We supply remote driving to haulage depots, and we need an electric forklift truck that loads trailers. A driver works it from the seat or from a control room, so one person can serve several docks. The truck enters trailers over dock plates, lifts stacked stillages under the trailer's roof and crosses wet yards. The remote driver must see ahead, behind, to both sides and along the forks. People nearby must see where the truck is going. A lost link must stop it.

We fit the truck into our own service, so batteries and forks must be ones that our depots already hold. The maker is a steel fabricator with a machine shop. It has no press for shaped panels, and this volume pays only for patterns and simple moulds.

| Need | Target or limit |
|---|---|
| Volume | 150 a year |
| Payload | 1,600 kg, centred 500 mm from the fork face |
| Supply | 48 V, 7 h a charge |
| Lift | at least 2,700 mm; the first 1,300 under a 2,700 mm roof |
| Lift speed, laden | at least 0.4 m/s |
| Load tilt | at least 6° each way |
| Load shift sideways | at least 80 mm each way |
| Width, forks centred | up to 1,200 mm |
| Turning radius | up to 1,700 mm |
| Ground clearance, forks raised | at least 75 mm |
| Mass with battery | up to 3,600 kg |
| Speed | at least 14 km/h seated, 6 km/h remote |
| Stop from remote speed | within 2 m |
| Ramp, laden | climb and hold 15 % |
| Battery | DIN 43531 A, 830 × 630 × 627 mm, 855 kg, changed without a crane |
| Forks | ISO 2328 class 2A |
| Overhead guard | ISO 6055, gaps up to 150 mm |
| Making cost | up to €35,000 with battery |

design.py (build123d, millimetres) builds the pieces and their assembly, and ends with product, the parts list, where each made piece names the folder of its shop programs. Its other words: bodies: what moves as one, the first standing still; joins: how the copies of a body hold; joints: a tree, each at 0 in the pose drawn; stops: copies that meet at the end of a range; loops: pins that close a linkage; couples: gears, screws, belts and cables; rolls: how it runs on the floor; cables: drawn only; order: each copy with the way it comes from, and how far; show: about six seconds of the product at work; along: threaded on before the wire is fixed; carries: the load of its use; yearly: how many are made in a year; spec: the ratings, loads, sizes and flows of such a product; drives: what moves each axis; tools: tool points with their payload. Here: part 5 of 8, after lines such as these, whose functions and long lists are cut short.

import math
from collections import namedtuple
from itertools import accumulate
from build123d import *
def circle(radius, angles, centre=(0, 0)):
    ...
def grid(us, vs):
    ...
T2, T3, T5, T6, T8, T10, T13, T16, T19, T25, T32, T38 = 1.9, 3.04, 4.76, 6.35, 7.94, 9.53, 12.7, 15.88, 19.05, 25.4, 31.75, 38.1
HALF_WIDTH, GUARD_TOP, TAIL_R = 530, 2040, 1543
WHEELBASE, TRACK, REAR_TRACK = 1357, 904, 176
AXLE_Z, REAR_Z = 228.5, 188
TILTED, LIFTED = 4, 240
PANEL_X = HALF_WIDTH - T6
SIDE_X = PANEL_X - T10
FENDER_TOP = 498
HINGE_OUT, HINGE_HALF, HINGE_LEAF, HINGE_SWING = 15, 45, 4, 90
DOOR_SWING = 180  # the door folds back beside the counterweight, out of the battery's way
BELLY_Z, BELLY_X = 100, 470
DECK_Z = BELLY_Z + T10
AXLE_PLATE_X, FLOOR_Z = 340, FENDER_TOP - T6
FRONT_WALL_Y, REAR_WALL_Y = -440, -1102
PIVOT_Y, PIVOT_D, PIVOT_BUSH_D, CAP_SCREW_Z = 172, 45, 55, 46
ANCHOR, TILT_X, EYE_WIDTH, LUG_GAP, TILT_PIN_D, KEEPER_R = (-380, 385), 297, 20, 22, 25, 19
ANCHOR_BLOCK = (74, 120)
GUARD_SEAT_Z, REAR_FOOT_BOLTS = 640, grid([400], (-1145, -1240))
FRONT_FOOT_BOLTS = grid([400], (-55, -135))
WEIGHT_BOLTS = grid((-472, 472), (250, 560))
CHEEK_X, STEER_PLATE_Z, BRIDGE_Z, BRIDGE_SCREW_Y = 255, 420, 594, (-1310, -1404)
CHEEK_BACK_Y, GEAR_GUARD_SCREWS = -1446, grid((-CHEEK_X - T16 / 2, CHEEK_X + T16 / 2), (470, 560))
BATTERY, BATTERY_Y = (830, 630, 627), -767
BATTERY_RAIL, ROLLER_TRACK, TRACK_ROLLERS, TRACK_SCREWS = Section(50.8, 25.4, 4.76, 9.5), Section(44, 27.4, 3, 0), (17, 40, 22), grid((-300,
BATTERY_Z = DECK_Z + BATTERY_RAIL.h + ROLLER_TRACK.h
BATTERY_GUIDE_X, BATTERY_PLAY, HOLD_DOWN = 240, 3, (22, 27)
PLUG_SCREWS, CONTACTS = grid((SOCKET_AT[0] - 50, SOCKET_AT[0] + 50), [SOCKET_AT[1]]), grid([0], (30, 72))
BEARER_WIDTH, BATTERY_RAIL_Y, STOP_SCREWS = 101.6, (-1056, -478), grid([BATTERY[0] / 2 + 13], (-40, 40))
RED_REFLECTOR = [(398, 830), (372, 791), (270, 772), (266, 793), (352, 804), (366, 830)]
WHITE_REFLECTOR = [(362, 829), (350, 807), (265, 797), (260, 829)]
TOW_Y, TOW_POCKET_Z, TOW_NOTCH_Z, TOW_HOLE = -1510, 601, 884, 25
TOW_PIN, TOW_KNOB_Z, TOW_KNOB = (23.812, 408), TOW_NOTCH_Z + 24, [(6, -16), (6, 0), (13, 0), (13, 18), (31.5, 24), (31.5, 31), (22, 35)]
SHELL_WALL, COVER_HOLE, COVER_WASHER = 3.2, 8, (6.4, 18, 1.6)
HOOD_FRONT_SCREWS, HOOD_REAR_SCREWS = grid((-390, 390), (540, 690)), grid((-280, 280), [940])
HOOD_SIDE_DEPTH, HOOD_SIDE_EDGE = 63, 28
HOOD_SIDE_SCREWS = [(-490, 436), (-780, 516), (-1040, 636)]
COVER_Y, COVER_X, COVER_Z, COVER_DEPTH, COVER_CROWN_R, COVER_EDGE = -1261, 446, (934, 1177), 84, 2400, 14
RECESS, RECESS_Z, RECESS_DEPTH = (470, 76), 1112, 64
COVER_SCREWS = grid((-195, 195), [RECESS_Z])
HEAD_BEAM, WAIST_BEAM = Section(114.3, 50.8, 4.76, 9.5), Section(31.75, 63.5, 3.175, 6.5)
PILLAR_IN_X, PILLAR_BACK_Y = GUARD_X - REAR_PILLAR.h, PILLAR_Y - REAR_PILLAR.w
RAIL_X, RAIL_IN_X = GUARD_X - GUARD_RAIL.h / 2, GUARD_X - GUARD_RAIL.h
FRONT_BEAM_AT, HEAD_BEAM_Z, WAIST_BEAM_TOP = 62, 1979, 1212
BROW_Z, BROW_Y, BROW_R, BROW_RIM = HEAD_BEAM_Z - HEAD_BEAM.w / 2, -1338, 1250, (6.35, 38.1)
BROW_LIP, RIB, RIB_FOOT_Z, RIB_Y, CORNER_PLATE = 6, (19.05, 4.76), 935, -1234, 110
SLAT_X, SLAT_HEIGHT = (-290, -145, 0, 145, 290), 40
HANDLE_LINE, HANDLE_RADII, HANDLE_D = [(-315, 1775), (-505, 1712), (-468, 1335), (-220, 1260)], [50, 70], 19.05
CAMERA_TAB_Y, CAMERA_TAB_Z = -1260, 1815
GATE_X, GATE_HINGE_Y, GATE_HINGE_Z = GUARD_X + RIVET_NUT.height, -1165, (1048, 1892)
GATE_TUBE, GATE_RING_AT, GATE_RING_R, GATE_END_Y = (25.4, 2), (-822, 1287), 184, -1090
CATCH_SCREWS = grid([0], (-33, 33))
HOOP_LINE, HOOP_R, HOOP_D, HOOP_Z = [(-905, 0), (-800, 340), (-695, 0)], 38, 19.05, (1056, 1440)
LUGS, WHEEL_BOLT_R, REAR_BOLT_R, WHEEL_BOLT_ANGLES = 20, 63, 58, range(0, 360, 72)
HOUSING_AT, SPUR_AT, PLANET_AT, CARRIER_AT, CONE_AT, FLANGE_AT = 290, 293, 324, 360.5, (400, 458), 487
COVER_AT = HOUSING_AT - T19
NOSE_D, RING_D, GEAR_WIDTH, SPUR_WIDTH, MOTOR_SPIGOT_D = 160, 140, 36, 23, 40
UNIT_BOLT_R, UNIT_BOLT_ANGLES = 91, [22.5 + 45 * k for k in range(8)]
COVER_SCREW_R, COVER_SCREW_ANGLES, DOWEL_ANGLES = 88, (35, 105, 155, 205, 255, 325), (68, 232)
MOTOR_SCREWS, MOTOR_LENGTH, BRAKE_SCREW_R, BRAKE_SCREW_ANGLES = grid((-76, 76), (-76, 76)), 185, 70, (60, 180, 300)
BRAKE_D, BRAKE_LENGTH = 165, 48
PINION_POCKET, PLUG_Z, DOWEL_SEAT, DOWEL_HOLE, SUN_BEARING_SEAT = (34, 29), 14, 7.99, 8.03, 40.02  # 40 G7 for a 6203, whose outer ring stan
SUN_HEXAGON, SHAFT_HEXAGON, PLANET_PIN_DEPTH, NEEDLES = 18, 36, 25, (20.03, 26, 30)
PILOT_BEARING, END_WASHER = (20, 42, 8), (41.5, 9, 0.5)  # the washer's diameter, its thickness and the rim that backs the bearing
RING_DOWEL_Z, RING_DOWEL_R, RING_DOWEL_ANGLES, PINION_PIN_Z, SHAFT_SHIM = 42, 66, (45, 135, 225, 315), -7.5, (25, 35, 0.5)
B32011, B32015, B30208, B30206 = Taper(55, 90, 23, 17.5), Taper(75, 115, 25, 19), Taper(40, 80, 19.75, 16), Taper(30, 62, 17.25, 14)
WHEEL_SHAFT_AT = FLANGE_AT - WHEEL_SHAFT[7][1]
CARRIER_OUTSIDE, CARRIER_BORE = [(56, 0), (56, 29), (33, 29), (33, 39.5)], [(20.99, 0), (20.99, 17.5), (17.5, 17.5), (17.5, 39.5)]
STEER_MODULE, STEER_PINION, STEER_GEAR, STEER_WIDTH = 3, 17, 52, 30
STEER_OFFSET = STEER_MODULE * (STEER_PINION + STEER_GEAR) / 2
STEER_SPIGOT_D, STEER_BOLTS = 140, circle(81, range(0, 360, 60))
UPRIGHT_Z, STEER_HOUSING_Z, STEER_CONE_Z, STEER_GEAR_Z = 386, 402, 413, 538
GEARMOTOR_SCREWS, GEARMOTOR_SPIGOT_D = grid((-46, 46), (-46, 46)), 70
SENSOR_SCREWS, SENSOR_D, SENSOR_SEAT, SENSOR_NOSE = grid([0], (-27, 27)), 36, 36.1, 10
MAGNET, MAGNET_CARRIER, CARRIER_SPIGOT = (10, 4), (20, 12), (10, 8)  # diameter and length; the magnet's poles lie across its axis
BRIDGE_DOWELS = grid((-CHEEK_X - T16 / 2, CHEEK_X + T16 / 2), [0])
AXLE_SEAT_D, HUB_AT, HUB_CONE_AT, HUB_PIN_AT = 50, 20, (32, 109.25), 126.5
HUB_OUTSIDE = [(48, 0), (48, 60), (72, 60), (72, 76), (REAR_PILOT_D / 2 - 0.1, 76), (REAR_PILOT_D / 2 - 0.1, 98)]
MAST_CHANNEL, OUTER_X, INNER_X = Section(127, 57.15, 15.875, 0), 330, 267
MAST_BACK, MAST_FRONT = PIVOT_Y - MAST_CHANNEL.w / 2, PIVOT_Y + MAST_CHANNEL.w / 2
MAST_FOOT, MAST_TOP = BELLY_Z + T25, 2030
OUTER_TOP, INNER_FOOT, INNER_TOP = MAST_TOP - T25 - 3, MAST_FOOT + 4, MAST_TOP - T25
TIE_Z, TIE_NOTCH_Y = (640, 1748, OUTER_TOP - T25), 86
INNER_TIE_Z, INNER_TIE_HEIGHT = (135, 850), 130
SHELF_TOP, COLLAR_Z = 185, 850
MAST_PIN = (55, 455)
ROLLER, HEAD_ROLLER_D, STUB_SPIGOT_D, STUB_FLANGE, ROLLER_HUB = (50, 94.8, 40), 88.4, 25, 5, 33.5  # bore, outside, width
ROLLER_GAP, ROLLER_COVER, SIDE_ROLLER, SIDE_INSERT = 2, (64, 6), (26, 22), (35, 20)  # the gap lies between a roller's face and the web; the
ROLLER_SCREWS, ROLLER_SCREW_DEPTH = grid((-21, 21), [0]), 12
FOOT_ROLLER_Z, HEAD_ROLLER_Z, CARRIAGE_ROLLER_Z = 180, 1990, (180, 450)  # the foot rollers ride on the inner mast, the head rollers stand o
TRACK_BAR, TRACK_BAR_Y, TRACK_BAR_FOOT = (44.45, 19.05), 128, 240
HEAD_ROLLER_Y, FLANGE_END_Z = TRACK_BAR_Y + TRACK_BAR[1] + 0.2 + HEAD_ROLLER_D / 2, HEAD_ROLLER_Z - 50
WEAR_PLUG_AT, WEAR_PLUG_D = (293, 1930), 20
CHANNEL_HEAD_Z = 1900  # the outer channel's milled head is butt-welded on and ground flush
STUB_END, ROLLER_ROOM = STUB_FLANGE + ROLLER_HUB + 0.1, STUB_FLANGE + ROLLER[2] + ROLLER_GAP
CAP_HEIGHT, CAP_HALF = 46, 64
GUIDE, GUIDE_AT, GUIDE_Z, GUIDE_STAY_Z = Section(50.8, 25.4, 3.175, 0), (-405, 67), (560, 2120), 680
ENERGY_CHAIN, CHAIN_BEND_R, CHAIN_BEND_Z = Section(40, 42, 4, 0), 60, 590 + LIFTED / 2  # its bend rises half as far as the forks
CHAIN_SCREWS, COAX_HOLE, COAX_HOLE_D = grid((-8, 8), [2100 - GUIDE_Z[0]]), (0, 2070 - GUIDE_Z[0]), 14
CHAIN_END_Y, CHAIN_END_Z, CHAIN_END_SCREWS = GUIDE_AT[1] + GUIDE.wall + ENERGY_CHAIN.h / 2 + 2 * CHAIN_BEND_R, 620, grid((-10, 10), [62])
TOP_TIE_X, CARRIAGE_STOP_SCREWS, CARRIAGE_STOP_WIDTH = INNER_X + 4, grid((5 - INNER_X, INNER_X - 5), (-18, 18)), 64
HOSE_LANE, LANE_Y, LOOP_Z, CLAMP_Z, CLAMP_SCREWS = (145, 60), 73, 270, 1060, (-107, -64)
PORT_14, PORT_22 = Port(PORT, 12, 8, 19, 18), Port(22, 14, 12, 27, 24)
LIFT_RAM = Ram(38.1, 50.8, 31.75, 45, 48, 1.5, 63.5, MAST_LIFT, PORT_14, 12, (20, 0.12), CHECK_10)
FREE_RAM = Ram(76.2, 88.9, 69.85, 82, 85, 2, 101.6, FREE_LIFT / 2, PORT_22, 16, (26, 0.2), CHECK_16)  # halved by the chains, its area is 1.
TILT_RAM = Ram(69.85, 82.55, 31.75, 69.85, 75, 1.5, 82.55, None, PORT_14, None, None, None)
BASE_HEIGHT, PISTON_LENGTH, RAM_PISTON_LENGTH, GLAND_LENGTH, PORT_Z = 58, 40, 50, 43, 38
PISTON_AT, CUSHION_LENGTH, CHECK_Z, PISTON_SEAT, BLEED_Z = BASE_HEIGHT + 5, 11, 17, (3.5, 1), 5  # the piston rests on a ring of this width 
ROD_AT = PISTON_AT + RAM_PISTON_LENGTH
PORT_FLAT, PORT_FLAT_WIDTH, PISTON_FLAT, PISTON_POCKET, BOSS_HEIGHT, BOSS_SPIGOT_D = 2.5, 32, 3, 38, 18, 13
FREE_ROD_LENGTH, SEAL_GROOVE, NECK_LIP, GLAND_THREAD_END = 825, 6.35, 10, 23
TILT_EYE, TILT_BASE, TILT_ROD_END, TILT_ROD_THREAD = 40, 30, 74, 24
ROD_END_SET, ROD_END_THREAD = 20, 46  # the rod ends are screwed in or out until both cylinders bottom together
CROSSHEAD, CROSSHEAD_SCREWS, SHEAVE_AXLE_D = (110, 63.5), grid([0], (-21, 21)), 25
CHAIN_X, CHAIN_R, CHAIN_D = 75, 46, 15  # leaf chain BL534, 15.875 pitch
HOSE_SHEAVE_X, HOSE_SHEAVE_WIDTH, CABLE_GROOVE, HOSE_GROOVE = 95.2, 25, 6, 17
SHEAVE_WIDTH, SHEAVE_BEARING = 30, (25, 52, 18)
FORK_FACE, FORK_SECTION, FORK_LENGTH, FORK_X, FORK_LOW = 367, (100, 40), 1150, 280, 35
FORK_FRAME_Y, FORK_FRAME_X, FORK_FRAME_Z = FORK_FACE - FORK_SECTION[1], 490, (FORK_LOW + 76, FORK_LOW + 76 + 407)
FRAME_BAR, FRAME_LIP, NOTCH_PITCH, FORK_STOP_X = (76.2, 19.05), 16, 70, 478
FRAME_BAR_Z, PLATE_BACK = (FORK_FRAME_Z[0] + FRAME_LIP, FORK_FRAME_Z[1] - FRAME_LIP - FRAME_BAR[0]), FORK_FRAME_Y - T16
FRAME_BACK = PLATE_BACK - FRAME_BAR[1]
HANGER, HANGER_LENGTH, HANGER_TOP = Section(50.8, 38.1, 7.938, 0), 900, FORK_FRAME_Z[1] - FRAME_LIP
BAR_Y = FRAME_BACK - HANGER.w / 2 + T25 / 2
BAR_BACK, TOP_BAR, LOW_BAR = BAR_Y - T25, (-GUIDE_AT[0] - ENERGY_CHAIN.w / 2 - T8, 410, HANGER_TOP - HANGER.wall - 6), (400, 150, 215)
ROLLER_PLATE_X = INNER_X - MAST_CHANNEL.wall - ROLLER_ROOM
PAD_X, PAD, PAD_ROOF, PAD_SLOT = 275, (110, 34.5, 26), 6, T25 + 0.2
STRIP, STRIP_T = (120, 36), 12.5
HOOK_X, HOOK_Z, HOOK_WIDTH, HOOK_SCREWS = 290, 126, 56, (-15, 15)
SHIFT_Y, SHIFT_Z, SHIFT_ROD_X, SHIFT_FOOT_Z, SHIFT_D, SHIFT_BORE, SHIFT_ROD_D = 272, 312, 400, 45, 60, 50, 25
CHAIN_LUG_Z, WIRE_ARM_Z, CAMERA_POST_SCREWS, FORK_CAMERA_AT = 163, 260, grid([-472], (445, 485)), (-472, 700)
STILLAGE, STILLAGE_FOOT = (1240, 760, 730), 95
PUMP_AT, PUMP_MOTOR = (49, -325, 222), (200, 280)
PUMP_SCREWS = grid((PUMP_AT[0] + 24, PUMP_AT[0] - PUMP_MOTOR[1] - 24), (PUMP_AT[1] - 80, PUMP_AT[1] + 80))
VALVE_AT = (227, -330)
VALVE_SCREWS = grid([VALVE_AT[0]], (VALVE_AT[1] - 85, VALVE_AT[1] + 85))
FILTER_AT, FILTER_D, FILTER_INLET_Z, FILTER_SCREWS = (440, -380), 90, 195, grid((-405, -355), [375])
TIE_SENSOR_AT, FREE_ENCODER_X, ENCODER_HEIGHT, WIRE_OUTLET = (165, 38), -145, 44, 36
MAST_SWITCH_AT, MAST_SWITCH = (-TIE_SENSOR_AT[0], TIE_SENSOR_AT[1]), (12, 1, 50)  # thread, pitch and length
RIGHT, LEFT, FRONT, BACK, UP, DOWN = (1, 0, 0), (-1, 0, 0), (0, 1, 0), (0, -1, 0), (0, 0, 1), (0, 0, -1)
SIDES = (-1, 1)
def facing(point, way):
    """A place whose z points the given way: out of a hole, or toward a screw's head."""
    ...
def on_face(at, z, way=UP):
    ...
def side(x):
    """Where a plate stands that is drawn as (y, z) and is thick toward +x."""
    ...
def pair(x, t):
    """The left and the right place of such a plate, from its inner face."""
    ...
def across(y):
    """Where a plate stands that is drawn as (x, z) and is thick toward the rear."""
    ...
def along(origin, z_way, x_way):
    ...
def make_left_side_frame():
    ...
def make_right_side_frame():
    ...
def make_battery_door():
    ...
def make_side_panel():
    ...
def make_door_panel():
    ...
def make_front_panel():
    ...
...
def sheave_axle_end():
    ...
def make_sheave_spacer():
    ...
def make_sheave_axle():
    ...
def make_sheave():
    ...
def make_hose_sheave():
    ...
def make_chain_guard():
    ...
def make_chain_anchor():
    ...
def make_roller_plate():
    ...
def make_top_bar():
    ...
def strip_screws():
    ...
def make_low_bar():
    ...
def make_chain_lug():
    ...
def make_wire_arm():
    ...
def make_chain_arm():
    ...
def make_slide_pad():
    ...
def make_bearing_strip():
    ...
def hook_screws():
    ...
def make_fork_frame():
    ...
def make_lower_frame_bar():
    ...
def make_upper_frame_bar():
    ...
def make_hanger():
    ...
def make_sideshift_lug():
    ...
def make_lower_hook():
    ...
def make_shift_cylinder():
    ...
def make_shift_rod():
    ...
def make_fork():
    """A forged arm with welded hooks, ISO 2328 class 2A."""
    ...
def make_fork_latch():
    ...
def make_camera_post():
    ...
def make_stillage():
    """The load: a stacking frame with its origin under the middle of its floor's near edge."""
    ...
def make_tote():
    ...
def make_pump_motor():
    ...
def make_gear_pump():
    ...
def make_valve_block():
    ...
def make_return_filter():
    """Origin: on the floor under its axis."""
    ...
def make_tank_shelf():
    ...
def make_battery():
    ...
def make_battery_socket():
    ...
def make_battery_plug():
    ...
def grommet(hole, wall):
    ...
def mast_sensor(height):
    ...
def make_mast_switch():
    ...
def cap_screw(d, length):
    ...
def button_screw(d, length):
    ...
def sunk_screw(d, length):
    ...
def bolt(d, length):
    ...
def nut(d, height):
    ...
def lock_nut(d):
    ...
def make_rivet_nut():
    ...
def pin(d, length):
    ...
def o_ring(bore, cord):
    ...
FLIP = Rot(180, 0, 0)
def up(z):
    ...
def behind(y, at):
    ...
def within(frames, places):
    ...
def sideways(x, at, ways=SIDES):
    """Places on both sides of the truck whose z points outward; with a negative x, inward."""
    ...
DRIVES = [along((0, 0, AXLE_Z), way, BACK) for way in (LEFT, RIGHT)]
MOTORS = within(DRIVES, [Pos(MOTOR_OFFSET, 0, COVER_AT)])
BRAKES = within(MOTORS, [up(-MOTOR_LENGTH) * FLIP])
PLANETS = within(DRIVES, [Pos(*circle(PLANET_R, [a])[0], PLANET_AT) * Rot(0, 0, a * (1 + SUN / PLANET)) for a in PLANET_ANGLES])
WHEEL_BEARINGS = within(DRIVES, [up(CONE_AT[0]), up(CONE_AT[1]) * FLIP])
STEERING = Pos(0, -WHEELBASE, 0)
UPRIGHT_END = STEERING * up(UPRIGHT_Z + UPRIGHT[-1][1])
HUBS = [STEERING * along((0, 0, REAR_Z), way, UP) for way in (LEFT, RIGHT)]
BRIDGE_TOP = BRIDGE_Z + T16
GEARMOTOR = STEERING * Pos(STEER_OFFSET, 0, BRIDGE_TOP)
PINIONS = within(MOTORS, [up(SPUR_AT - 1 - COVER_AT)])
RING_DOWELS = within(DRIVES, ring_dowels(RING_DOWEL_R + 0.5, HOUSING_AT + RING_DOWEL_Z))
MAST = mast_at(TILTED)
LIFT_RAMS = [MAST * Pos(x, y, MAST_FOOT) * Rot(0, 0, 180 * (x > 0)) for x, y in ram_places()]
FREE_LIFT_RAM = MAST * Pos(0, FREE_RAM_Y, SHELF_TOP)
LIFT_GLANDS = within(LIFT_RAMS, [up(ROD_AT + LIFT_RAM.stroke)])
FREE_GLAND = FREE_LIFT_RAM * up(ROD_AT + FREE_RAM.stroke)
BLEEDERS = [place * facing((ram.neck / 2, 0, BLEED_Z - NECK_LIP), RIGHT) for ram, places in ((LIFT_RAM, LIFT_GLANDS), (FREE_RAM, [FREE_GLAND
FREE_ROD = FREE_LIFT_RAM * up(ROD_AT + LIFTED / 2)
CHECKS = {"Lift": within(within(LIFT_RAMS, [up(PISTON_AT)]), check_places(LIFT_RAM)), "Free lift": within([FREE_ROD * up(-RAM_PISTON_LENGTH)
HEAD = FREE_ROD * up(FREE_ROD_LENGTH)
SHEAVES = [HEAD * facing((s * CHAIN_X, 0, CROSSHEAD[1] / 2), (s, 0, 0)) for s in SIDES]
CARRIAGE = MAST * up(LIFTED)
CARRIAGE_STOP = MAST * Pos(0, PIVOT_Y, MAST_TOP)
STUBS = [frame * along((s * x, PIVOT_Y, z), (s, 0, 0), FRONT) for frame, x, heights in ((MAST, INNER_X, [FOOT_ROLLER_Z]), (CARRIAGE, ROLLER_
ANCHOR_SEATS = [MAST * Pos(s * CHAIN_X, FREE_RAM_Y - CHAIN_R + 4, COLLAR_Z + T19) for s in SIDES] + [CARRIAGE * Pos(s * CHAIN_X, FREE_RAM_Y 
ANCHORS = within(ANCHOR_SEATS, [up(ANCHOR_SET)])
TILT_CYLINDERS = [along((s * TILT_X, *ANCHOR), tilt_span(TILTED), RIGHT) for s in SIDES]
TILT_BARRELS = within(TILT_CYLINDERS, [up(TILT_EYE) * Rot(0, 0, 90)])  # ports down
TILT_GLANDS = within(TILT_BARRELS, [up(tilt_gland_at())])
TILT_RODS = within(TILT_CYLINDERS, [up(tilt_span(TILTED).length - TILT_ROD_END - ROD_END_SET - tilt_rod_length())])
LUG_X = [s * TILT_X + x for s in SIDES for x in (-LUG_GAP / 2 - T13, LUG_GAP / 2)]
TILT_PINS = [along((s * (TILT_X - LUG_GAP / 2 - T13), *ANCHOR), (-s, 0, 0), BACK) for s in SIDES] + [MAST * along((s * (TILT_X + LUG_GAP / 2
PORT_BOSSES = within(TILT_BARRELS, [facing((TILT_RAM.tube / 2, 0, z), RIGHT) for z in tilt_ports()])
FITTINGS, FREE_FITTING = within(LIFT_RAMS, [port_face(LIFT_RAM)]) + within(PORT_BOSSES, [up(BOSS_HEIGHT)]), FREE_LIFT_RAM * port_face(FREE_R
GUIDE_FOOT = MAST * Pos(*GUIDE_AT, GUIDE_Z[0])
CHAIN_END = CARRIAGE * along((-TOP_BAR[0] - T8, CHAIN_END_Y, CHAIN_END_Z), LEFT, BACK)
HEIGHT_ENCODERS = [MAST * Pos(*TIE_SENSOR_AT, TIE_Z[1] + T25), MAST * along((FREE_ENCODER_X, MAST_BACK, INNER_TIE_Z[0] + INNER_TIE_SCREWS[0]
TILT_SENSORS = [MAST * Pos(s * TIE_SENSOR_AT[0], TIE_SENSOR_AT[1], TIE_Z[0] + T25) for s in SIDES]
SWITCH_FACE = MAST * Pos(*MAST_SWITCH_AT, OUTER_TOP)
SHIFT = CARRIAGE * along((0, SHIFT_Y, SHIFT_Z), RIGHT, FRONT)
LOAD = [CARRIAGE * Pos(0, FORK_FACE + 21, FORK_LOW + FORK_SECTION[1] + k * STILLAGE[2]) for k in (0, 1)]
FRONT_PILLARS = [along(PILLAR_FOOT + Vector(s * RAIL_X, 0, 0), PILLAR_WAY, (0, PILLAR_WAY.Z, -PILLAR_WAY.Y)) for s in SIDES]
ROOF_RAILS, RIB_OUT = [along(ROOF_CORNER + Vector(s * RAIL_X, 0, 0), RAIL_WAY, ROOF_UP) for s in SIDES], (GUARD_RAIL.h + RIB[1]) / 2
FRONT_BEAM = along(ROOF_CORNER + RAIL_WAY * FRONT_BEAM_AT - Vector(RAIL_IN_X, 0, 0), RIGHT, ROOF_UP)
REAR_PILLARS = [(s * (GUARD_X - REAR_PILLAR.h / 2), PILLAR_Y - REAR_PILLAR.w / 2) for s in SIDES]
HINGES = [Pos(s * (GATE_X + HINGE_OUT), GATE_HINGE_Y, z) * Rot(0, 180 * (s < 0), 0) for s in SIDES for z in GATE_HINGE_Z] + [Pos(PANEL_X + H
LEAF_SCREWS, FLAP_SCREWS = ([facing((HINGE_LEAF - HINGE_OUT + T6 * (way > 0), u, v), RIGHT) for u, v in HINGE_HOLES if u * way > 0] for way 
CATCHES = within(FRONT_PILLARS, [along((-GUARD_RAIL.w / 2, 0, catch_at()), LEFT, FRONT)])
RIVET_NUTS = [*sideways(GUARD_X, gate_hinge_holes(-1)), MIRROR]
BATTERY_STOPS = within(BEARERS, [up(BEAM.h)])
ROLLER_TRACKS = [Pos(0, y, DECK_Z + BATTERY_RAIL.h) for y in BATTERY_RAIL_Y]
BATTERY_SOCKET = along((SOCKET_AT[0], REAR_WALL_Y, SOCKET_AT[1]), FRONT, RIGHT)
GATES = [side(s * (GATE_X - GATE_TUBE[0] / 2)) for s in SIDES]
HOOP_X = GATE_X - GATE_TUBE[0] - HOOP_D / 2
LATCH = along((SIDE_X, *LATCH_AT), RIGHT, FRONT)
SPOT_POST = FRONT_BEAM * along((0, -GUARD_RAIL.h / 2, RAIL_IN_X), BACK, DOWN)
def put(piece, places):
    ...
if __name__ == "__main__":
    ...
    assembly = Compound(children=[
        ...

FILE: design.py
        up(DECK_Z) * make_door_bearer(),  # Door bearer-1
        *put(make_battery_rail(), [along((-AXLE_PLATE_X, y, DECK_Z + BATTERY_RAIL.h / 2), RIGHT, FRONT) for y in BATTERY_RAIL_Y]),  # Battery rail
        *put(make_battery_guide(), pair(BATTERY_GUIDE_X, T10)),  # Battery guide
        *put(make_anchor_block(), behind(FRONT_WALL_Y + T25, [(s * (AXLE_PLATE_X - ANCHOR_BLOCK[0] / 2), ANCHOR[1]) for s in SIDES])),  # Anchor block
        *put(make_anchor_lug(), [side(x) * Pos(*ANCHOR) for x in LUG_X]),  # Anchor lug
        *put(make_guard_seat(), [up(GUARD_SEAT_Z) * Rot(0, 180, 0), up(GUARD_SEAT_Z - T13)]),  # Guard seat
        *put(make_cheek(), pair(CHEEK_X, T16)),  # Cheek
        STEERING * up(STEER_PLATE_Z) * make_steering_plate(),  # Steering plate-1
        side(-SIDE_X) * make_left_fender(),  # Left fender-1
        side(AXLE_PLATE_X + T25) * make_right_fender(),  # Right fender-1
        side(-PANEL_X) * make_left_side_frame(),  # Left side frame-1
        side(SIDE_X) * make_right_side_frame(),  # Right side frame-1
        side(-HALF_WIDTH) * make_side_panel(),  # Side panel-1
        side(PANEL_X) * make_front_panel(),  # Front panel-1
        side(PANEL_X) * make_rear_panel(),  # Rear panel-1
        *put(make_step_sill(), pair(SIDE_X - T5, T5)),  # Step sill
        *put(make_pillar_gusset(), pair(SIDE_X - T5, T5)),  # Pillar gusset
        # Battery and its door
        *put(make_roller_track(), ROLLER_TRACKS),  # Roller track
        *put(button_screw(5, 8), within(ROLLER_TRACKS, on_face(TRACK_SCREWS, ROLLER_TRACK.wall))),  # Roller track screw
        Pos(0, BATTERY_Y, BATTERY_Z) * make_battery(),  # Battery-1
        *put(make_battery_stop(), BATTERY_STOPS),  # Battery stop
        *put(cap_screw(10, 40), within(BATTERY_STOPS, on_face(STOP_SCREWS, T25))),  # Battery stop screw
        BATTERY_SOCKET * make_battery_socket(),  # Battery socket-1
        BATTERY_SOCKET * make_battery_plug(),  # Battery plug-1
        *put(cap_screw(6, 16), [facing((x, REAR_WALL_Y + 5, z), FRONT) for x, z in PLUG_SCREWS]),  # Plug screw
        side(SIDE_X) * make_battery_door(),  # Battery door-1
        side(PANEL_X) * make_door_panel(),  # Door panel-1
        LATCH * make_latch_housing(),  # Latch housing-1
        LATCH * make_latch_cam(),  # Latch cam-1
        *put(make_hinge_leaf(), HINGES[:4]),  # Hinge leaf
        *put(hinge_flap(HINGE_SWING), HINGES[:4]),  # Hinge flap
        *put(make_hinge_leaf(), HINGES[4:]),  # Door hinge leaf
        *put(hinge_flap(DOOR_SWING), HINGES[4:]),  # Door hinge flap
        *put(make_rivet_nut(), RIVET_NUTS),  # Rivet nut
        *put(button_screw(6, 20), within(HINGES[:4], LEAF_SCREWS)),  # Gate leaf screw
        *put(button_screw(6, 10), within(HINGES[:4], FLAP_SCREWS)),  # Gate flap screw
        *put(button_screw(6, 12), within(HINGES[4:], LEAF_SCREWS)),  # Door leaf screw
        *put(button_screw(6, 18), within(HINGES[4:], FLAP_SCREWS)),  # Door flap screw
        # Counterweight and covers
        make_counterweight(),  # Counterweight-1
        *put(bolt(24, 55), [facing((x, REAR_WALL_Y, z), FRONT) for x, z in WEIGHT_BOLTS]),  # Counterweight bolt
        Pos(0, TOW_Y, TOW_KNOB_Z) * make_tow_pin(),  # Tow pin-1
        Pos(0, TOW_Y, TOW_KNOB_Z) * make_tow_knob(),  # Tow knob-1
        make_rear_band(),  # Rear band-1
        reflector(RED_REFLECTOR, -1),  # Left red reflector-1
        reflector(RED_REFLECTOR, 1),  # Right red reflector-1
        reflector(WHITE_REFLECTOR, -1),  # Left white reflector-1
        reflector(WHITE_REFLECTOR, 1),  # Right white reflector-1
        side(0) * make_hood(),  # Hood-1
        *put(button_screw(6, 12), [facing((x, y + T3, z), FRONT) for y, at in ((FRONT_WALL_Y, HOOD_FRONT_SCREWS), (REAR_WALL_Y, HOOD_REAR_SCREWS)) for x, z in at]),  # Hood screw
        along((HOOD_SIDE_DEPTH - SIDE_X, 0, 0), LEFT, BACK) * make_left_hood_side(),  # Left hood side-1
        side(SIDE_X - HOOD_SIDE_DEPTH) * make_right_hood_side(),  # Right hood side-1
        *put(button_screw(6, 12), sideways(SHELL_WALL + COVER_WASHER[2] - SIDE_X, HOOD_SIDE_SCREWS)),  # Hood side screw
        across(COVER_Y) * make_rear_cover(),  # Rear cover-1
        *put(button_screw(6, 12), behind(COVER_Y - RECESS_DEPTH - COVER_WASHER[2], COVER_SCREWS)),  # Rear cover screw
        *put(plain_ring(*COVER_WASHER, 0), sideways(SHELL_WALL - SIDE_X, HOOD_SIDE_SCREWS) + behind(COVER_Y - RECESS_DEPTH, COVER_SCREWS)),  # Cover washer
        # Overhead guard and gates
        *put(make_rear_foot(), [up(GUARD_SEAT_Z + T13) * Rot(0, 180, 0), up(GUARD_SEAT_Z)]),  # Rear foot
        *put(make_front_foot(), [up(FENDER_TOP + T10) * Rot(0, 180, 0), up(FENDER_TOP)]),  # Front foot
        *put(bolt(12, 25), [Pos(s * x, y, GUARD_SEAT_Z + T13) for s in SIDES for x, y in REAR_FOOT_BOLTS]),  # Rear foot bolt
        *put(bolt(10, 30), [Pos(s * x, y, FENDER_TOP + T10) for s in SIDES for x, y in FRONT_FOOT_BOLTS]),  # Front foot bolt
        *put(lock_nut(10), [Pos(s * x, y, FLOOR_Z) * FLIP for s in SIDES for x, y in FRONT_FOOT_BOLTS]),  # Front foot nut
        along((*REAR_PILLARS[0], GUARD_SEAT_Z + T13), UP, FRONT) * make_left_rear_pillar(),  # Left rear pillar-1
        along((*REAR_PILLARS[1], GUARD_SEAT_Z + T13), UP, FRONT) * make_right_rear_pillar(),  # Right rear pillar-1
        *put(make_pillar_cap(), [Pos(x, y, GUARD_TOP - T3) for x, y in REAR_PILLARS]),  # Pillar cap
        *put(make_front_pillar(), FRONT_PILLARS),  # Front pillar
        *put(make_roof_rail(), ROOF_RAILS),  # Roof rail
        *put(make_front_pillar_rib(), [Pos(s * RIB_OUT, 0, 0) * place for s, place in zip(SIDES, FRONT_PILLARS)]),  # Front pillar rib
        *put(make_roof_rail_rib(), [Pos(s * RIB_OUT, 0, 0) * place for s, place in zip(SIDES, ROOF_RAILS)]),  # Roof rail rib
        *put(make_rear_pillar_rib(), [along((s * (RAIL_X + RIB_OUT), RIB_Y, RIB_FOOT_Z), UP, FRONT) for s in SIDES]),  # Rear pillar rib
        *put(make_corner_plate(), pair(RAIL_X - T5 / 2, T5)),  # Corner plate
        FRONT_BEAM * make_front_beam(),  # Front beam-1
        along((-PILLAR_IN_X, PILLAR_BACK_Y + HEAD_BEAM.h / 2, HEAD_BEAM_Z), RIGHT, DOWN) * make_head_beam(),  # Head beam-1
        along((-PILLAR_IN_X, PILLAR_BACK_Y + WAIST_BEAM.h / 2, WAIST_BEAM_TOP - WAIST_BEAM.w / 2), RIGHT, UP) * make_waist_beam(),  # Waist beam-1
        *put(make_cover_bracket(), [side(x - T10 / 2) for x, _ in COVER_SCREWS]),  # Cover bracket
        up(BROW_Z - T5) * make_brow_plate(),  # Brow plate-1
        Pos(0, BROW_Y + BROW_R, BROW_Z - T5 - BROW_RIM[1]) * Rot(0, 0, -90 - brow_angle() / 2) * make_brow_rim(),  # Brow rim-1
        *put(make_roof_slat(), [side(x - T10 / 2) for x in SLAT_X]),  # Roof slat
        side(0) * make_cowl(),  # Cowl-1
        dash(0) * up(-T3 - T6) * make_dash_plate(),  # Dash plate-1
        side(HANDLE_D / 2 - RAIL_IN_X) * make_grab_handle(),  # Grab handle-1
        *put(make_side_tab(), pair(RAIL_IN_X - T5, T5)),  # Side tab
        across(CAMERA_TAB_Y) * make_camera_tab(),  # Camera tab-1
        SPOT_POST * make_spot_post(),  # Spot post-1
        *put(make_gate_plate(), pair(GATE_X, T6)),  # Gate plate
        *put(make_gate_top_tube(), GATES),  # Gate top tube
        *put(make_gate_low_tube(), GATES),  # Gate low tube
        *put(make_gate_half_ring(), within(GATES, [Pos(*GATE_RING_AT) * Rot(0, 0, a) for a in (0, 180)])),  # Gate half ring
        *put(make_gate_hoop(), [side(s * HOOP_X) * Pos(0, z) for s, z in zip(SIDES, HOOP_Z)]),  # Gate hoop
        *put(make_gate_knob(), [Pos(s * HOOP_X, HOOP_LINE[1][0], z + hoop_crown()) for s, z in zip(SIDES, HOOP_Z)]),  # Gate knob
        *put(make_gate_striker(), pair(GATE_X, T6)),  # Gate striker
        *put(make_gate_catch(), CATCHES),  # Gate catch
        *put(button_screw(5, 10), within(CATCHES, on_face(CATCH_SCREWS, 4))),  # Catch screw
        # Drive units and front wheels
        *put(make_gear_housing(), within(DRIVES, [up(HOUSING_AT)])),  # Gear housing
        *put(cap_screw(10, 40), within(DRIVES, on_face(circle(UNIT_BOLT_R, UNIT_BOLT_ANGLES), AXLE_PLATE_X + T25))),  # Drive unit screw
        *put(make_oil_plug(), on_face(grid((-HOUSING_AT - PLUG_Z, HOUSING_AT + PLUG_Z), [0]), AXLE_Z - 101, DOWN)),  # Oil plug
        *put(make_breather(), on_face(grid((-HOUSING_AT - PLUG_Z, HOUSING_AT + PLUG_Z), [0]), AXLE_Z + 101)),  # Breather
        *put(cone(B32011), WHEEL_BEARINGS + [STEERING * up(STEER_GEAR_Z) * FLIP]),  # Cone 32011
        *put(cup(B32011), WHEEL_BEARINGS + [STEERING * up(STEER_GEAR_Z) * FLIP]),  # Cup 32011
        *put(lip_seal(70, 90, 10), within(DRIVES, [up(CONE_AT[1] + 11) * FLIP])),  # Wheel shaft seal
        *put(make_wheel_shaft(), within(DRIVES, [up(WHEEL_SHAFT_AT)])),  # Wheel shaft
        *put(make_planet_carrier(), within(DRIVES, [up(CARRIER_AT)])),  # Planet carrier
        *put(plain_ring(*SHAFT_SHIM, 0), within(DRIVES, [up(WHEEL_SHAFT_AT - SHAFT_SHIM[2])])),  # Preload shim
        *put(make_shaft_end_washer(), within(DRIVES, [up(CARRIER_AT + CARRIER_BORE[1][1] - END_WASHER[1])])),  # Shaft end washer
        *put(sunk_screw(12, 30), within(DRIVES, [up(CARRIER_AT + CARRIER_BORE[1][1] - END_WASHER[1]) * FLIP])),  # Shaft end bolt
        *put(plain_ring(PILOT_BEARING[0], 27.2, PILOT_BEARING[2]), within(DRIVES, [up(CARRIER_AT)])),  # Pilot bearing inner ring
        *put(plain_ring(27.7, *PILOT_BEARING[1:]), within(DRIVES, [up(CARRIER_AT)])),  # Pilot bearing outer ring
        *put(make_planet_pin(), PLANETS),  # Planet pin
        *put(plain_ring(*NEEDLES), within(PLANETS, [up((GEAR_WIDTH - NEEDLES[2]) / 2)])),  # Needle bearing
        *put(make_planet_gear(), PLANETS),  # Planet gear
        *put(make_ring_gear(), within(DRIVES, [up(PLANET_AT)])),  # Ring gear
        *put(make_pull_dowel(), RING_DOWELS),  # Ring dowel
        *put(make_sun_shaft(), within(DRIVES, [up(HOUSING_AT - 12)])),  # Sun shaft
        *put(make_spur_wheel(), within(DRIVES, [up(SPUR_AT)])),  # Spur wheel
        *put(plain_ring(17.1, 24, SPUR_AT - HOUSING_AT, 0), within(DRIVES, [up(HOUSING_AT)])),  # Sun shaft shim
        *put(plain_ring(17, 24.4, 12), within(DRIVES, [up(HOUSING_AT - 12)])),  # Sun bearing inner ring
        *put(plain_ring(24.9, 40, 12), within(DRIVES, [up(HOUSING_AT - 12)])),  # Sun bearing outer ring
        *put(make_gear_cover(), within(DRIVES, [up(COVER_AT)])),  # Gear cover
        *put(pin(8, 24), within(DRIVES, on_face(circle(COVER_SCREW_R, DOWEL_ANGLES), HOUSING_AT - 11))),  # Cover dowel
        *put(sunk_screw(8, 30), within(DRIVES, on_face(circle(COVER_SCREW_R, COVER_SCREW_ANGLES), COVER_AT, DOWN))),  # Gear cover screw
        *put(make_drive_motor_stator(), MOTORS),  # Drive motor stator
        *put(make_drive_motor_rotor(), MOTORS),  # Drive motor rotor
        *put(make_motor_pinion(), PINIONS),  # Motor pinion
        *put(pin(6, 24), within(PINIONS, [facing((-12, 0, PINION_PIN_Z), RIGHT)])),  # Pinion pin
        *put(o_ring(36.5, 2), within(MOTORS, [up(4.4)])),  # Motor O-ring
        *put(cap_screw(8, 25), within(MOTORS, on_face(MOTOR_SCREWS, -14, DOWN))),  # Drive motor screw
        *put(make_brake_magnet(), BRAKES),  # Brake magnet
        *put(make_brake_disc(), BRAKES),  # Brake disc
        *put(cap_screw(8, 60), within(BRAKES, on_face(circle(BRAKE_SCREW_R, [-a for a in BRAKE_SCREW_ANGLES]), BRAKE_LENGTH))),  # Brake screw
        *put(make_front_rim(), within(DRIVES, [up(TRACK / 2)])),  # Front rim
        *put(make_front_tyre(), within(DRIVES, [up(TRACK / 2)])),  # Front tyre
        *put(bolt(14, 25), within(DRIVES, on_face(circle(WHEEL_BOLT_R, WHEEL_BOLT_ANGLES), FLANGE_AT + 10))),  # Front wheel bolt
        # Steering unit and rear wheels
        STEERING * up(STEER_HOUSING_Z) * make_steering_housing(),  # Steering housing-1
        *put(cap_screw(10, 40), within([STEERING], on_face(STEER_BOLTS, STEER_PLATE_Z + T25))),  # Steering housing screw
        STEERING * up(STEER_CONE_Z) * cone(B32015),  # Cone 32015-1
        STEERING * up(STEER_CONE_Z) * cup(B32015),  # Cup 32015-1
        STEERING * up(STEER_HOUSING_Z + 1) * lip_seal(110, 125, 9),  # Upright seal-1
        STEERING * up(UPRIGHT_Z) * make_upright(),  # Upright-1
        STEERING * side(-T32 / 2) * Pos(0, REAR_Z) * make_wheel_neck(),  # Wheel neck-1
        HUBS[1] * make_rear_axle(),  # Rear axle-1
        STEERING * up(STEER_GEAR_Z) * make_steering_gear(),  # Steering gear-1
        STEERING * up(STEER_GEAR_Z + STEER_WIDTH) * make_upright_nut(),  # Upright nut-1
        UPRIGHT_END * make_magnet_carrier(),  # Magnet carrier-1
        UPRIGHT_END * up(MAGNET_CARRIER[1] - MAGNET[1]) * pin(*MAGNET),  # Sensor magnet-1
        STEERING * up(BRIDGE_Z) * make_steering_bridge(),  # Steering bridge-1
        *put(cap_screw(8, 30), [Pos(s * (CHEEK_X + T16 / 2), y, BRIDGE_TOP) for s in SIDES for y in BRIDGE_SCREW_Y]),  # Bridge screw
        *put(pin(8, 24), within([STEERING], on_face(BRIDGE_DOWELS, BRIDGE_Z - 11))),  # Bridge dowel
        across(CHEEK_BACK_Y) * make_gear_guard(),  # Gear guard-1
        *put(button_screw(6, 10), behind(CHEEK_BACK_Y - T2, GEAR_GUARD_SCREWS)),  # Gear guard screw
        GEARMOTOR * make_steering_motor(),  # Steering motor-1
        GEARMOTOR * make_steering_motor_shaft(),  # Steering motor shaft-1
        STEERING * Pos(STEER_OFFSET, 0, STEER_GEAR_Z - 1) * make_steering_pinion(),  # Steering pinion-1
        STEERING * Pos(STEER_OFFSET, 0, STEER_GEAR_Z - 4) * plain_ring(11, 34, 3, 0),  # Pinion washer-1
        STEERING * Pos(STEER_OFFSET, 0, STEER_GEAR_Z - 4) * FLIP * cap_screw(10, 20),  # Pinion screw-1
        *put(cap_screw(8, 20), within([GEARMOTOR], on_face(GEARMOTOR_SCREWS, 10))),  # Steering motor screw
        STEERING * up(BRIDGE_TOP) * make_angle_sensor(),  # Steering angle sensor-1
        *put(cap_screw(5, 12), within([STEERING], on_face(SENSOR_SCREWS, BRIDGE_TOP + 4))),  # Angle sensor screw
        *put(make_rear_hub(), within(HUBS, [up(HUB_AT)])),  # Rear hub
        *put(lip_seal(48, 82, 11), within(HUBS, [up(HUB_AT)])),  # Hub seal
        *put(cone(B30208), within(HUBS, [up(HUB_CONE_AT[0])])),  # Cone 30208
        *put(cup(B30208), within(HUBS, [up(HUB_CONE_AT[0])])),  # Cup 30208
        *put(cone(B30206), within(HUBS, [up(HUB_CONE_AT[1]) * FLIP])),  # Cone 30206
        *put(cup(B30206), within(HUBS, [up(HUB_CONE_AT[1]) * FLIP])),  # Cup 30206
        *put(plain_ring(25, 44, 4, 0), within(HUBS, [up(HUB_CONE_AT[1])])),  # Hub washer

        *put(make_hub_nut(), within(HUBS, [up(HUB_CONE_AT[1] + 4)])),  # Hub lock nut
        *put(pin(4, 36), within(HUBS, [facing((0, -18, HUB_PIN_AT), FRONT)])),  # Hub pin
        *put(make_hub_cap(), within(HUBS, [up(HUB_AT + HUB_OUTSIDE[-1][1])])),  # Hub cap
        *put(make_rear_rim(), within(HUBS, [up(REAR_TRACK / 2)])),  # Rear rim
        *put(make_rear_tyre(), within(HUBS, [up(REAR_TRACK / 2)])),  # Rear tyre
        *put(bolt(14, 25), within(HUBS, on_face(circle(REAR_BOLT_R, WHEEL_BOLT_ANGLES), REAR_TRACK / 2 + 18))),  # Rear wheel bolt
        # Outer mast and tilt cylinders
        *put(make_outer_channel(), [MAST * along((s * OUTER_X, PIVOT_Y, MAST_FOOT), UP, (0, s, 0)) for s in SIDES]),  # Outer channel
        MAST * along((-OUTER_X, PIVOT_Y, CHANNEL_HEAD_Z), UP, BACK) * make_left_channel_head(),  # Left channel head-1
        MAST * along((OUTER_X, PIVOT_Y, CHANNEL_HEAD_Z), UP, FRONT) * make_right_channel_head(),  # Right channel head-1
        *put(make_head_roller(), [MAST * along((s * (OUTER_X - MAST_CHANNEL.wall), HEAD_ROLLER_Y, HEAD_ROLLER_Z), (-s, 0, 0), FRONT) for s in SIDES]),  # Head roller
        *put(bolt(24, 45), within([MAST], sideways(OUTER_X, [(HEAD_ROLLER_Y, HEAD_ROLLER_Z)]))),  # Head roller bolt
        *put(make_wear_plug(), within([MAST], behind(TRACK_BAR_Y - 0.2, [(s * WEAR_PLUG_AT[0], WEAR_PLUG_AT[1]) for s in SIDES]))),  # Wear plug
        MAST * up(BELLY_Z) * make_mast_foot(),  # Mast foot-1
        *put(make_mast_tie(), [MAST * up(z) for z in TIE_Z]),  # Mast tie
        *put(make_head_gusset(), within([MAST], pair(OUTER_X, T10))),  # Head gusset
        *put(make_tilt_lug(), [MAST * side(x) * Pos(*MAST_PIN) for x in LUG_X]),  # Tilt lug
        *put(make_pivot_stub(), sideways(OUTER_X, [(PIVOT_Y, AXLE_Z)])),  # Pivot stub
        *put(make_pivot_bush(), sideways(AXLE_PLATE_X, [(PIVOT_Y, AXLE_Z)])),  # Pivot bush
        *put(make_pivot_cap(), within(pair(AXLE_PLATE_X, T25), [Pos(PIVOT_Y, AXLE_Z)])),  # Pivot cap
        *put(cap_screw(12, 65), [facing((s * (AXLE_PLATE_X + T25 / 2), PIVOT_Y + CAP_HEIGHT, AXLE_Z + z), FRONT) for s in SIDES for z in (-CAP_SCREW_Z, CAP_SCREW_Z)]),  # Pivot cap screw
        *put(nipple(), [facing((s * (AXLE_PLATE_X + T25 / 2), PIVOT_Y + CAP_HEIGHT, AXLE_Z), FRONT) for s in SIDES]),  # Pivot nipple
        *put(make_base_eye(), TILT_CYLINDERS),  # Base eye
        *put(make_tilt_barrel(), TILT_BARRELS),  # Tilt barrel
        *put(make_port_boss(), PORT_BOSSES),  # Port boss
        *put(make_tilt_gland(), TILT_GLANDS),  # Tilt gland
        *put(make_tilt_rod(), TILT_RODS),  # Tilt rod
        *put(make_tilt_piston(), within(TILT_RODS, [up(-PISTON_LENGTH)])),  # Tilt piston
        *put(plain_ring(TILT_RAM.bore - 9, TILT_RAM.bore + 1.4, 5.8), within(TILT_RODS, [up(14.1 - PISTON_LENGTH)])),  # Tilt piston seal
        *put(nut(TILT_ROD_THREAD, 12), within(TILT_RODS, [up(tilt_rod_length() + ROD_END_SET - 12)])),  # Rod end nut
        *put(make_rod_end(), within(TILT_CYLINDERS, [up(tilt_span(TILTED).length) * FLIP])),  # Rod end
        *put(make_tilt_pin(), TILT_PINS),  # Tilt pin
        *put(cap_screw(6, 16), within(TILT_PINS, [Pos(KEEPER_R, 0, 5)])),  # Keeper screw
        # Lift cylinders
        *put(make_lift_base(), LIFT_RAMS),  # Lift base
        *put(make_lift_barrel(), within(LIFT_RAMS, [up(BASE_HEIGHT)])),  # Lift barrel
        *put(make_lift_neck(), within(LIFT_GLANDS, [up(-NECK_LIP)])),  # Lift neck
        *put(make_lift_gland(), LIFT_GLANDS),  # Lift gland
        *put(make_lift_piston(), within(LIFT_RAMS, [up(PISTON_AT)])),  # Lift piston
        *put(make_lift_rod(), within(LIFT_RAMS, [up(ROD_AT)])),  # Lift rod
        FREE_LIFT_RAM * make_free_lift_base(),  # Free lift base-1
        FREE_LIFT_RAM * up(BASE_HEIGHT) * make_free_lift_barrel(),  # Free lift barrel-1
        FREE_GLAND * up(-NECK_LIP) * make_free_lift_neck(),  # Free lift neck-1
        FREE_GLAND * make_free_lift_gland(),  # Free lift gland-1
        FREE_ROD * up(-RAM_PISTON_LENGTH) * make_free_lift_piston(),  # Free lift piston-1
        FREE_ROD * make_free_lift_rod(),  # Free lift rod-1
        *put(cap_screw(LIFT_RAM.screw, 30), within(LIFT_RAMS, [up(PISTON_AT + PISTON_POCKET) * FLIP])),  # Lift piston screw
        FREE_ROD * up(PISTON_POCKET - RAM_PISTON_LENGTH) * FLIP * cap_screw(FREE_RAM.screw, 35),  # Free lift piston screw-1
        *put(check_valve(LIFT_RAM.check), CHECKS["Lift"]),  # Lift check valve
        *put(check_valve(FREE_RAM.check), CHECKS["Free lift"]),  # Free lift check valve
        *put(sunk_screw(10, 40), within(LIFT_RAMS, [up(-T25) * FLIP])),  # Cylinder foot screw
        FREE_LIFT_RAM * up(-T38) * FLIP * sunk_screw(10, 50),  # Free lift foot screw-1
        *put(nipple(), BLEEDERS),  # Bleed valve
        *put(cap_screw(12, 45), within([MAST], on_face(ram_places(), MAST_TOP))),  # Rod head screw
        *put(plain_ring(LIFT_RAM.rod - 0.8, LIFT_RAM.rod + SEAL_GROOVE, 4.8), within(LIFT_GLANDS + TILT_GLANDS, [up(29.1)])),  # Rod seal
        *put(plain_ring(LIFT_RAM.rod - 0.4, LIFT_RAM.rod + 8, 7), within(LIFT_GLANDS + TILT_GLANDS, [up(GLAND_LENGTH + 7)])),  # Wiper
        FREE_GLAND * up(29.1) * plain_ring(FREE_RAM.rod - 0.8, FREE_RAM.rod + SEAL_GROOVE, 4.8),  # Free lift rod seal-1
        FREE_GLAND * up(GLAND_LENGTH + 7) * plain_ring(FREE_RAM.rod - 0.4, FREE_RAM.rod + 8, 7),  # Free lift wiper-1
        *put(o_ring(41.5, 2), within(LIFT_GLANDS, [up(7.4)])),  # Lift gland O-ring
        *put(o_ring(66.5, 2), within(TILT_GLANDS, [up(7.4)])),  # Tilt gland O-ring
        FREE_GLAND * up(7.4) * o_ring(78.5, 2),  # Free lift gland O-ring-1
        *put(hose_fitting(PORT_14), FITTINGS),  # Hose fitting
        FREE_FITTING * hose_fitting(PORT_22),  # Free lift fitting-1
        MAST * across(HOSE_LANE[1]) * make_hose_bracket(),  # Hose bracket-1
        MAST * make_hose_clamp(),  # Hose clamp-1
        *put(cap_screw(6, 25), within([MAST], behind(HOSE_LANE[1] - T8, grid(CLAMP_SCREWS, [CLAMP_Z])))),  # Hose clamp screw
        # Inner mast and crosshead
        *put(make_inner_channel(), [MAST * along((s * INNER_X, PIVOT_Y, INNER_FOOT), UP, (0, s, 0)) for s in SIDES]),  # Inner channel
        *put(make_track_bar(), [MAST * Pos(s * (INNER_X + TRACK_BAR[0] / 2), TRACK_BAR_Y + TRACK_BAR[1] / 2, TRACK_BAR_FOOT) for s in SIDES]),  # Track bar
        *put(make_inner_tie(), [MAST * across(MAST_BACK) * Pos(0, z) for z in INNER_TIE_Z]),  # Inner tie
        MAST * up(INNER_TOP) * make_top_tie(),  # Top tie-1
        CARRIAGE_STOP * make_carriage_stop(),  # Carriage stop-1
        *put(make_buffer(), within([CARRIAGE_STOP], on_face(buffer_places(), 0, DOWN))),  # Buffer
        *put(cap_screw(10, 45), within([CARRIAGE_STOP], on_face(CARRIAGE_STOP_SCREWS, T25))),  # Carriage stop screw
        MAST * up(SHELF_TOP - T38) * make_cylinder_shelf(),  # Cylinder shelf-1
        MAST * up(COLLAR_Z) * make_cylinder_collar(),  # Cylinder collar-1
        *put(make_roller_stub(), STUBS),  # Roller stub
        *put(make_mast_roller(), within(STUBS, [up(STUB_FLANGE)])),  # Mast roller
        *put(make_side_roller(), STUBS),  # Side roller
        *put(sunk_screw(5, 16), within(STUBS, on_face(ROLLER_SCREWS, STUB_END + ROLLER_COVER[1]))),  # Side roller screw
        MAST * across(0) * make_guide_arm(),  # Guide arm-1
        MAST * up(GUIDE_STAY_Z) * make_guide_stay(),  # Guide stay-1
        GUIDE_FOOT * make_energy_chain_guide(),  # Energy chain guide-1
        GUIDE_FOOT * Pos(0, GUIDE.wall) * make_energy_chain(),  # Energy chain-1
        GUIDE_FOOT * facing((COAX_HOLE[0], 0, COAX_HOLE[1]), BACK) * grommet(COAX_HOLE_D, GUIDE.wall + ENERGY_CHAIN.wall),  # Coax grommet-1
        *put(button_screw(5, 16), [GUIDE_FOOT * facing((x, GUIDE.wall + ENERGY_CHAIN.wall, z), FRONT) for x, z in CHAIN_SCREWS]),  # Energy chain screw
        *put(lock_nut(5), [GUIDE_FOOT * facing((x, 0, z), BACK) for x, z in CHAIN_SCREWS]),  # Energy chain nut
        *put(mast_sensor(ENCODER_HEIGHT), HEIGHT_ENCODERS),  # Height encoder
        *put(mast_sensor(22), TILT_SENSORS),  # Tilt angle sensor
        *put(cap_screw(6, 16), within(HEIGHT_ENCODERS + TILT_SENSORS, on_face(grid((-30, 30), [0]), 4))),  # Mast sensor screw
        SWITCH_FACE * make_mast_switch(),  # Mast switch-1
        SWITCH_FACE * up(-T25) * FLIP * nut(MAST_SWITCH[0], 6),  # Mast switch nut-1
        HEAD * make_crosshead(),  # Crosshead-1
        HEAD * up(CROSSHEAD[1]) * across(0) * make_chain_guard(),  # Chain guard-1
        *put(cap_screw(10, 80), within([HEAD], on_face(CROSSHEAD_SCREWS, CROSSHEAD[1] + T3))),  # Crosshead screw
        HEAD * facing((0, 0, CROSSHEAD[1] / 2), RIGHT) * make_sheave_axle(),  # Sheave axle-1
        *put(make_sheave_spacer(), within(SHEAVES, [up(CROSSHEAD[0] / 2 - CHAIN_X), up(SHEAVE_BEARING[2] / 2)])),  # Sheave spacer
        *put(plain_ring(SHEAVE_BEARING[0], 36, SHEAVE_BEARING[2]), within(SHEAVES, [up(-9)])),  # Sheave bearing inner ring
        *put(plain_ring(36.1, *SHEAVE_BEARING[1:], 0.6), within(SHEAVES, [up(-9)])),  # Sheave bearing outer ring
        *put(make_sheave(), SHEAVES),  # Sheave
        *put(make_hose_sheave(), within(SHEAVES, [up(HOSE_SHEAVE_X - CHAIN_X)])),  # Hose sheave
        *put(circlip(23.9, 31, 1.2), within(SHEAVES, [up(sheave_axle_end() - CHAIN_X)])),  # Sheave circlip
        *put(make_chain_anchor(), ANCHORS),  # Chain anchor
        *put(nut(16, 14.8), [seat * up(-t) * FLIP for seat, t in zip(ANCHOR_SEATS, (T19, T19, T38, T38))]),  # Anchor nut
        *put(nut(16, 8), ANCHOR_SEATS),  # Anchor lock nut
        # Carriage, fork frame and forks
        *put(make_roller_plate(), within([CARRIAGE], pair(ROLLER_PLATE_X - T25, T25))),  # Roller plate
        CARRIAGE * across(BAR_Y) * make_top_bar(),  # Top bar-1
        CARRIAGE * across(BAR_Y) * make_low_bar(),  # Low bar-1
        *put(make_chain_lug(), [CARRIAGE * Pos(s * CHAIN_X, 0, CHAIN_LUG_Z) for s in SIDES]),  # Chain lug
        CARRIAGE * up(WIRE_ARM_Z) * make_wire_arm(),  # Wire arm-1
        CARRIAGE * side(-TOP_BAR[0] - T8) * make_chain_arm(),  # Chain arm-1
        CHAIN_END * make_chain_end(),  # Chain end bracket-1
        *put(button_screw(5, 12), within([CHAIN_END], on_face(CHAIN_END_SCREWS, ENERGY_CHAIN.wall))),  # Chain end screw
        *put(make_slide_pad(), [CARRIAGE * Pos(s * PAD_X, BAR_Y - T25 / 2, TOP_BAR[2]) for s in SIDES]),  # Slide pad
        *put(sunk_screw(6, 16), [CARRIAGE * Pos(s * PAD_X, BAR_Y - T25 / 2, TOP_BAR[2] + PAD_ROOF - 1) for s in SIDES]),  # Pad screw
        *put(make_bearing_strip(), within([CARRIAGE], behind(BAR_Y + STRIP_T, grid((-PAD_X, PAD_X), [0])))),  # Bearing strip
        *put(sunk_screw(6, 20), [CARRIAGE * facing((s * PAD_X + u, BAR_Y + STRIP_T - 1, z), FRONT) for s in SIDES for u, z in strip_screws()]),  # Strip screw
        SHIFT * make_shift_cylinder(),  # Sideshift cylinder-1
        SHIFT * make_shift_rod(),  # Sideshift rod-1
        *put(cap_screw(10, 25), [CARRIAGE * facing((s * (ROLLER_PLATE_X - T25 / 2), BAR_BACK + 10, SHIFT_Z + v * SHIFT_FOOT_Z), FRONT) for s, v in grid(SIDES, SIDES)]),  # Sideshift cylinder screw
        *put(cap_screw(10, 35), within([CARRIAGE], sideways(SHIFT_ROD_X + T16, [(SHIFT_Y, SHIFT_Z)]))),  # Sideshift rod screw
        CARRIAGE * across(FORK_FRAME_Y) * make_fork_frame(),  # Fork frame-1
        CARRIAGE * across(PLATE_BACK) * make_lower_frame_bar(),  # Lower frame bar-1
        CARRIAGE * across(PLATE_BACK) * make_upper_frame_bar(),  # Upper frame bar-1
        CARRIAGE * along((-HANGER_LENGTH / 2, FRAME_BACK - HANGER.w / 2, HANGER_TOP), RIGHT, BACK) * make_hanger(),  # Hanger-1
        *put(nipple(), [CARRIAGE * Pos(s * PAD_X, FRAME_BACK - HANGER.w / 2, HANGER_TOP) for s in SIDES]),  # Hanger nipple
        *put(make_sideshift_lug(), within([CARRIAGE], pair(SHIFT_ROD_X, T16))),  # Sideshift lug
        *put(make_lower_hook(), [CARRIAGE * Pos(s * HOOK_X, FRAME_BACK, HOOK_Z) for s in SIDES]),  # Lower hook
        *put(sunk_screw(10, 50), [CARRIAGE * facing((x, FORK_FRAME_Y, z), FRONT) for x, z in hook_screws()]),  # Hook screw
        *put(make_fork(), within([CARRIAGE], pair(FORK_X - FORK_SECTION[0] / 2, FORK_SECTION[0]))),  # Fork
        *put(make_fork_latch(), [CARRIAGE * Pos(s * FORK_X, FORK_FRAME_Y - T16 / 2, FORK_FRAME_Z[1] + 30) for s in SIDES]),  # Fork latch pin
        *put(cap_screw(8, 12), [CARRIAGE * Pos(s * FORK_STOP_X, FORK_FRAME_Y - T16 / 2, FORK_FRAME_Z[1]) for s in SIDES]),  # Fork stop screw
        CARRIAGE * across(FRAME_BACK) * make_camera_post(),  # Camera post-1
        *put(sunk_screw(8, 25), within([CARRIAGE], behind(FRAME_BACK - T8, CAMERA_POST_SCREWS))),  # Camera post screw
        *put(make_stillage(), LOAD),  # Stillage
        *put(make_tote(), within(LOAD, [Pos(x, STILLAGE[1] / 2, 45) for x in (-392 + 6, 392 - 6)])),  # Tote
        # Hydraulics and controllers
        Pos(*PUMP_AT) * make_pump_motor(),  # Pump motor-1
        Pos(*PUMP_AT) * make_gear_pump(),  # Gear pump-1
        *put(cap_screw(10, 20), on_face(PUMP_SCREWS, DECK_Z + 10)),  # Pump screw
        Pos(*VALVE_AT, DECK_Z) * make_valve_block(),  # Valve block-1
        *put(cap_screw(8, 20), on_face(VALVE_SCREWS, DECK_Z + 10)),  # Valve screw
        Pos(*FILTER_AT) * make_return_filter(),  # Return filter-1
        *put(cap_screw(8, 20), sideways(AXLE_PLATE_X + T25 + 6, FILTER_SCREWS, [1])),  # Filter screw
        side(0) * make_tank_shelf(),  # Tank shelf-1
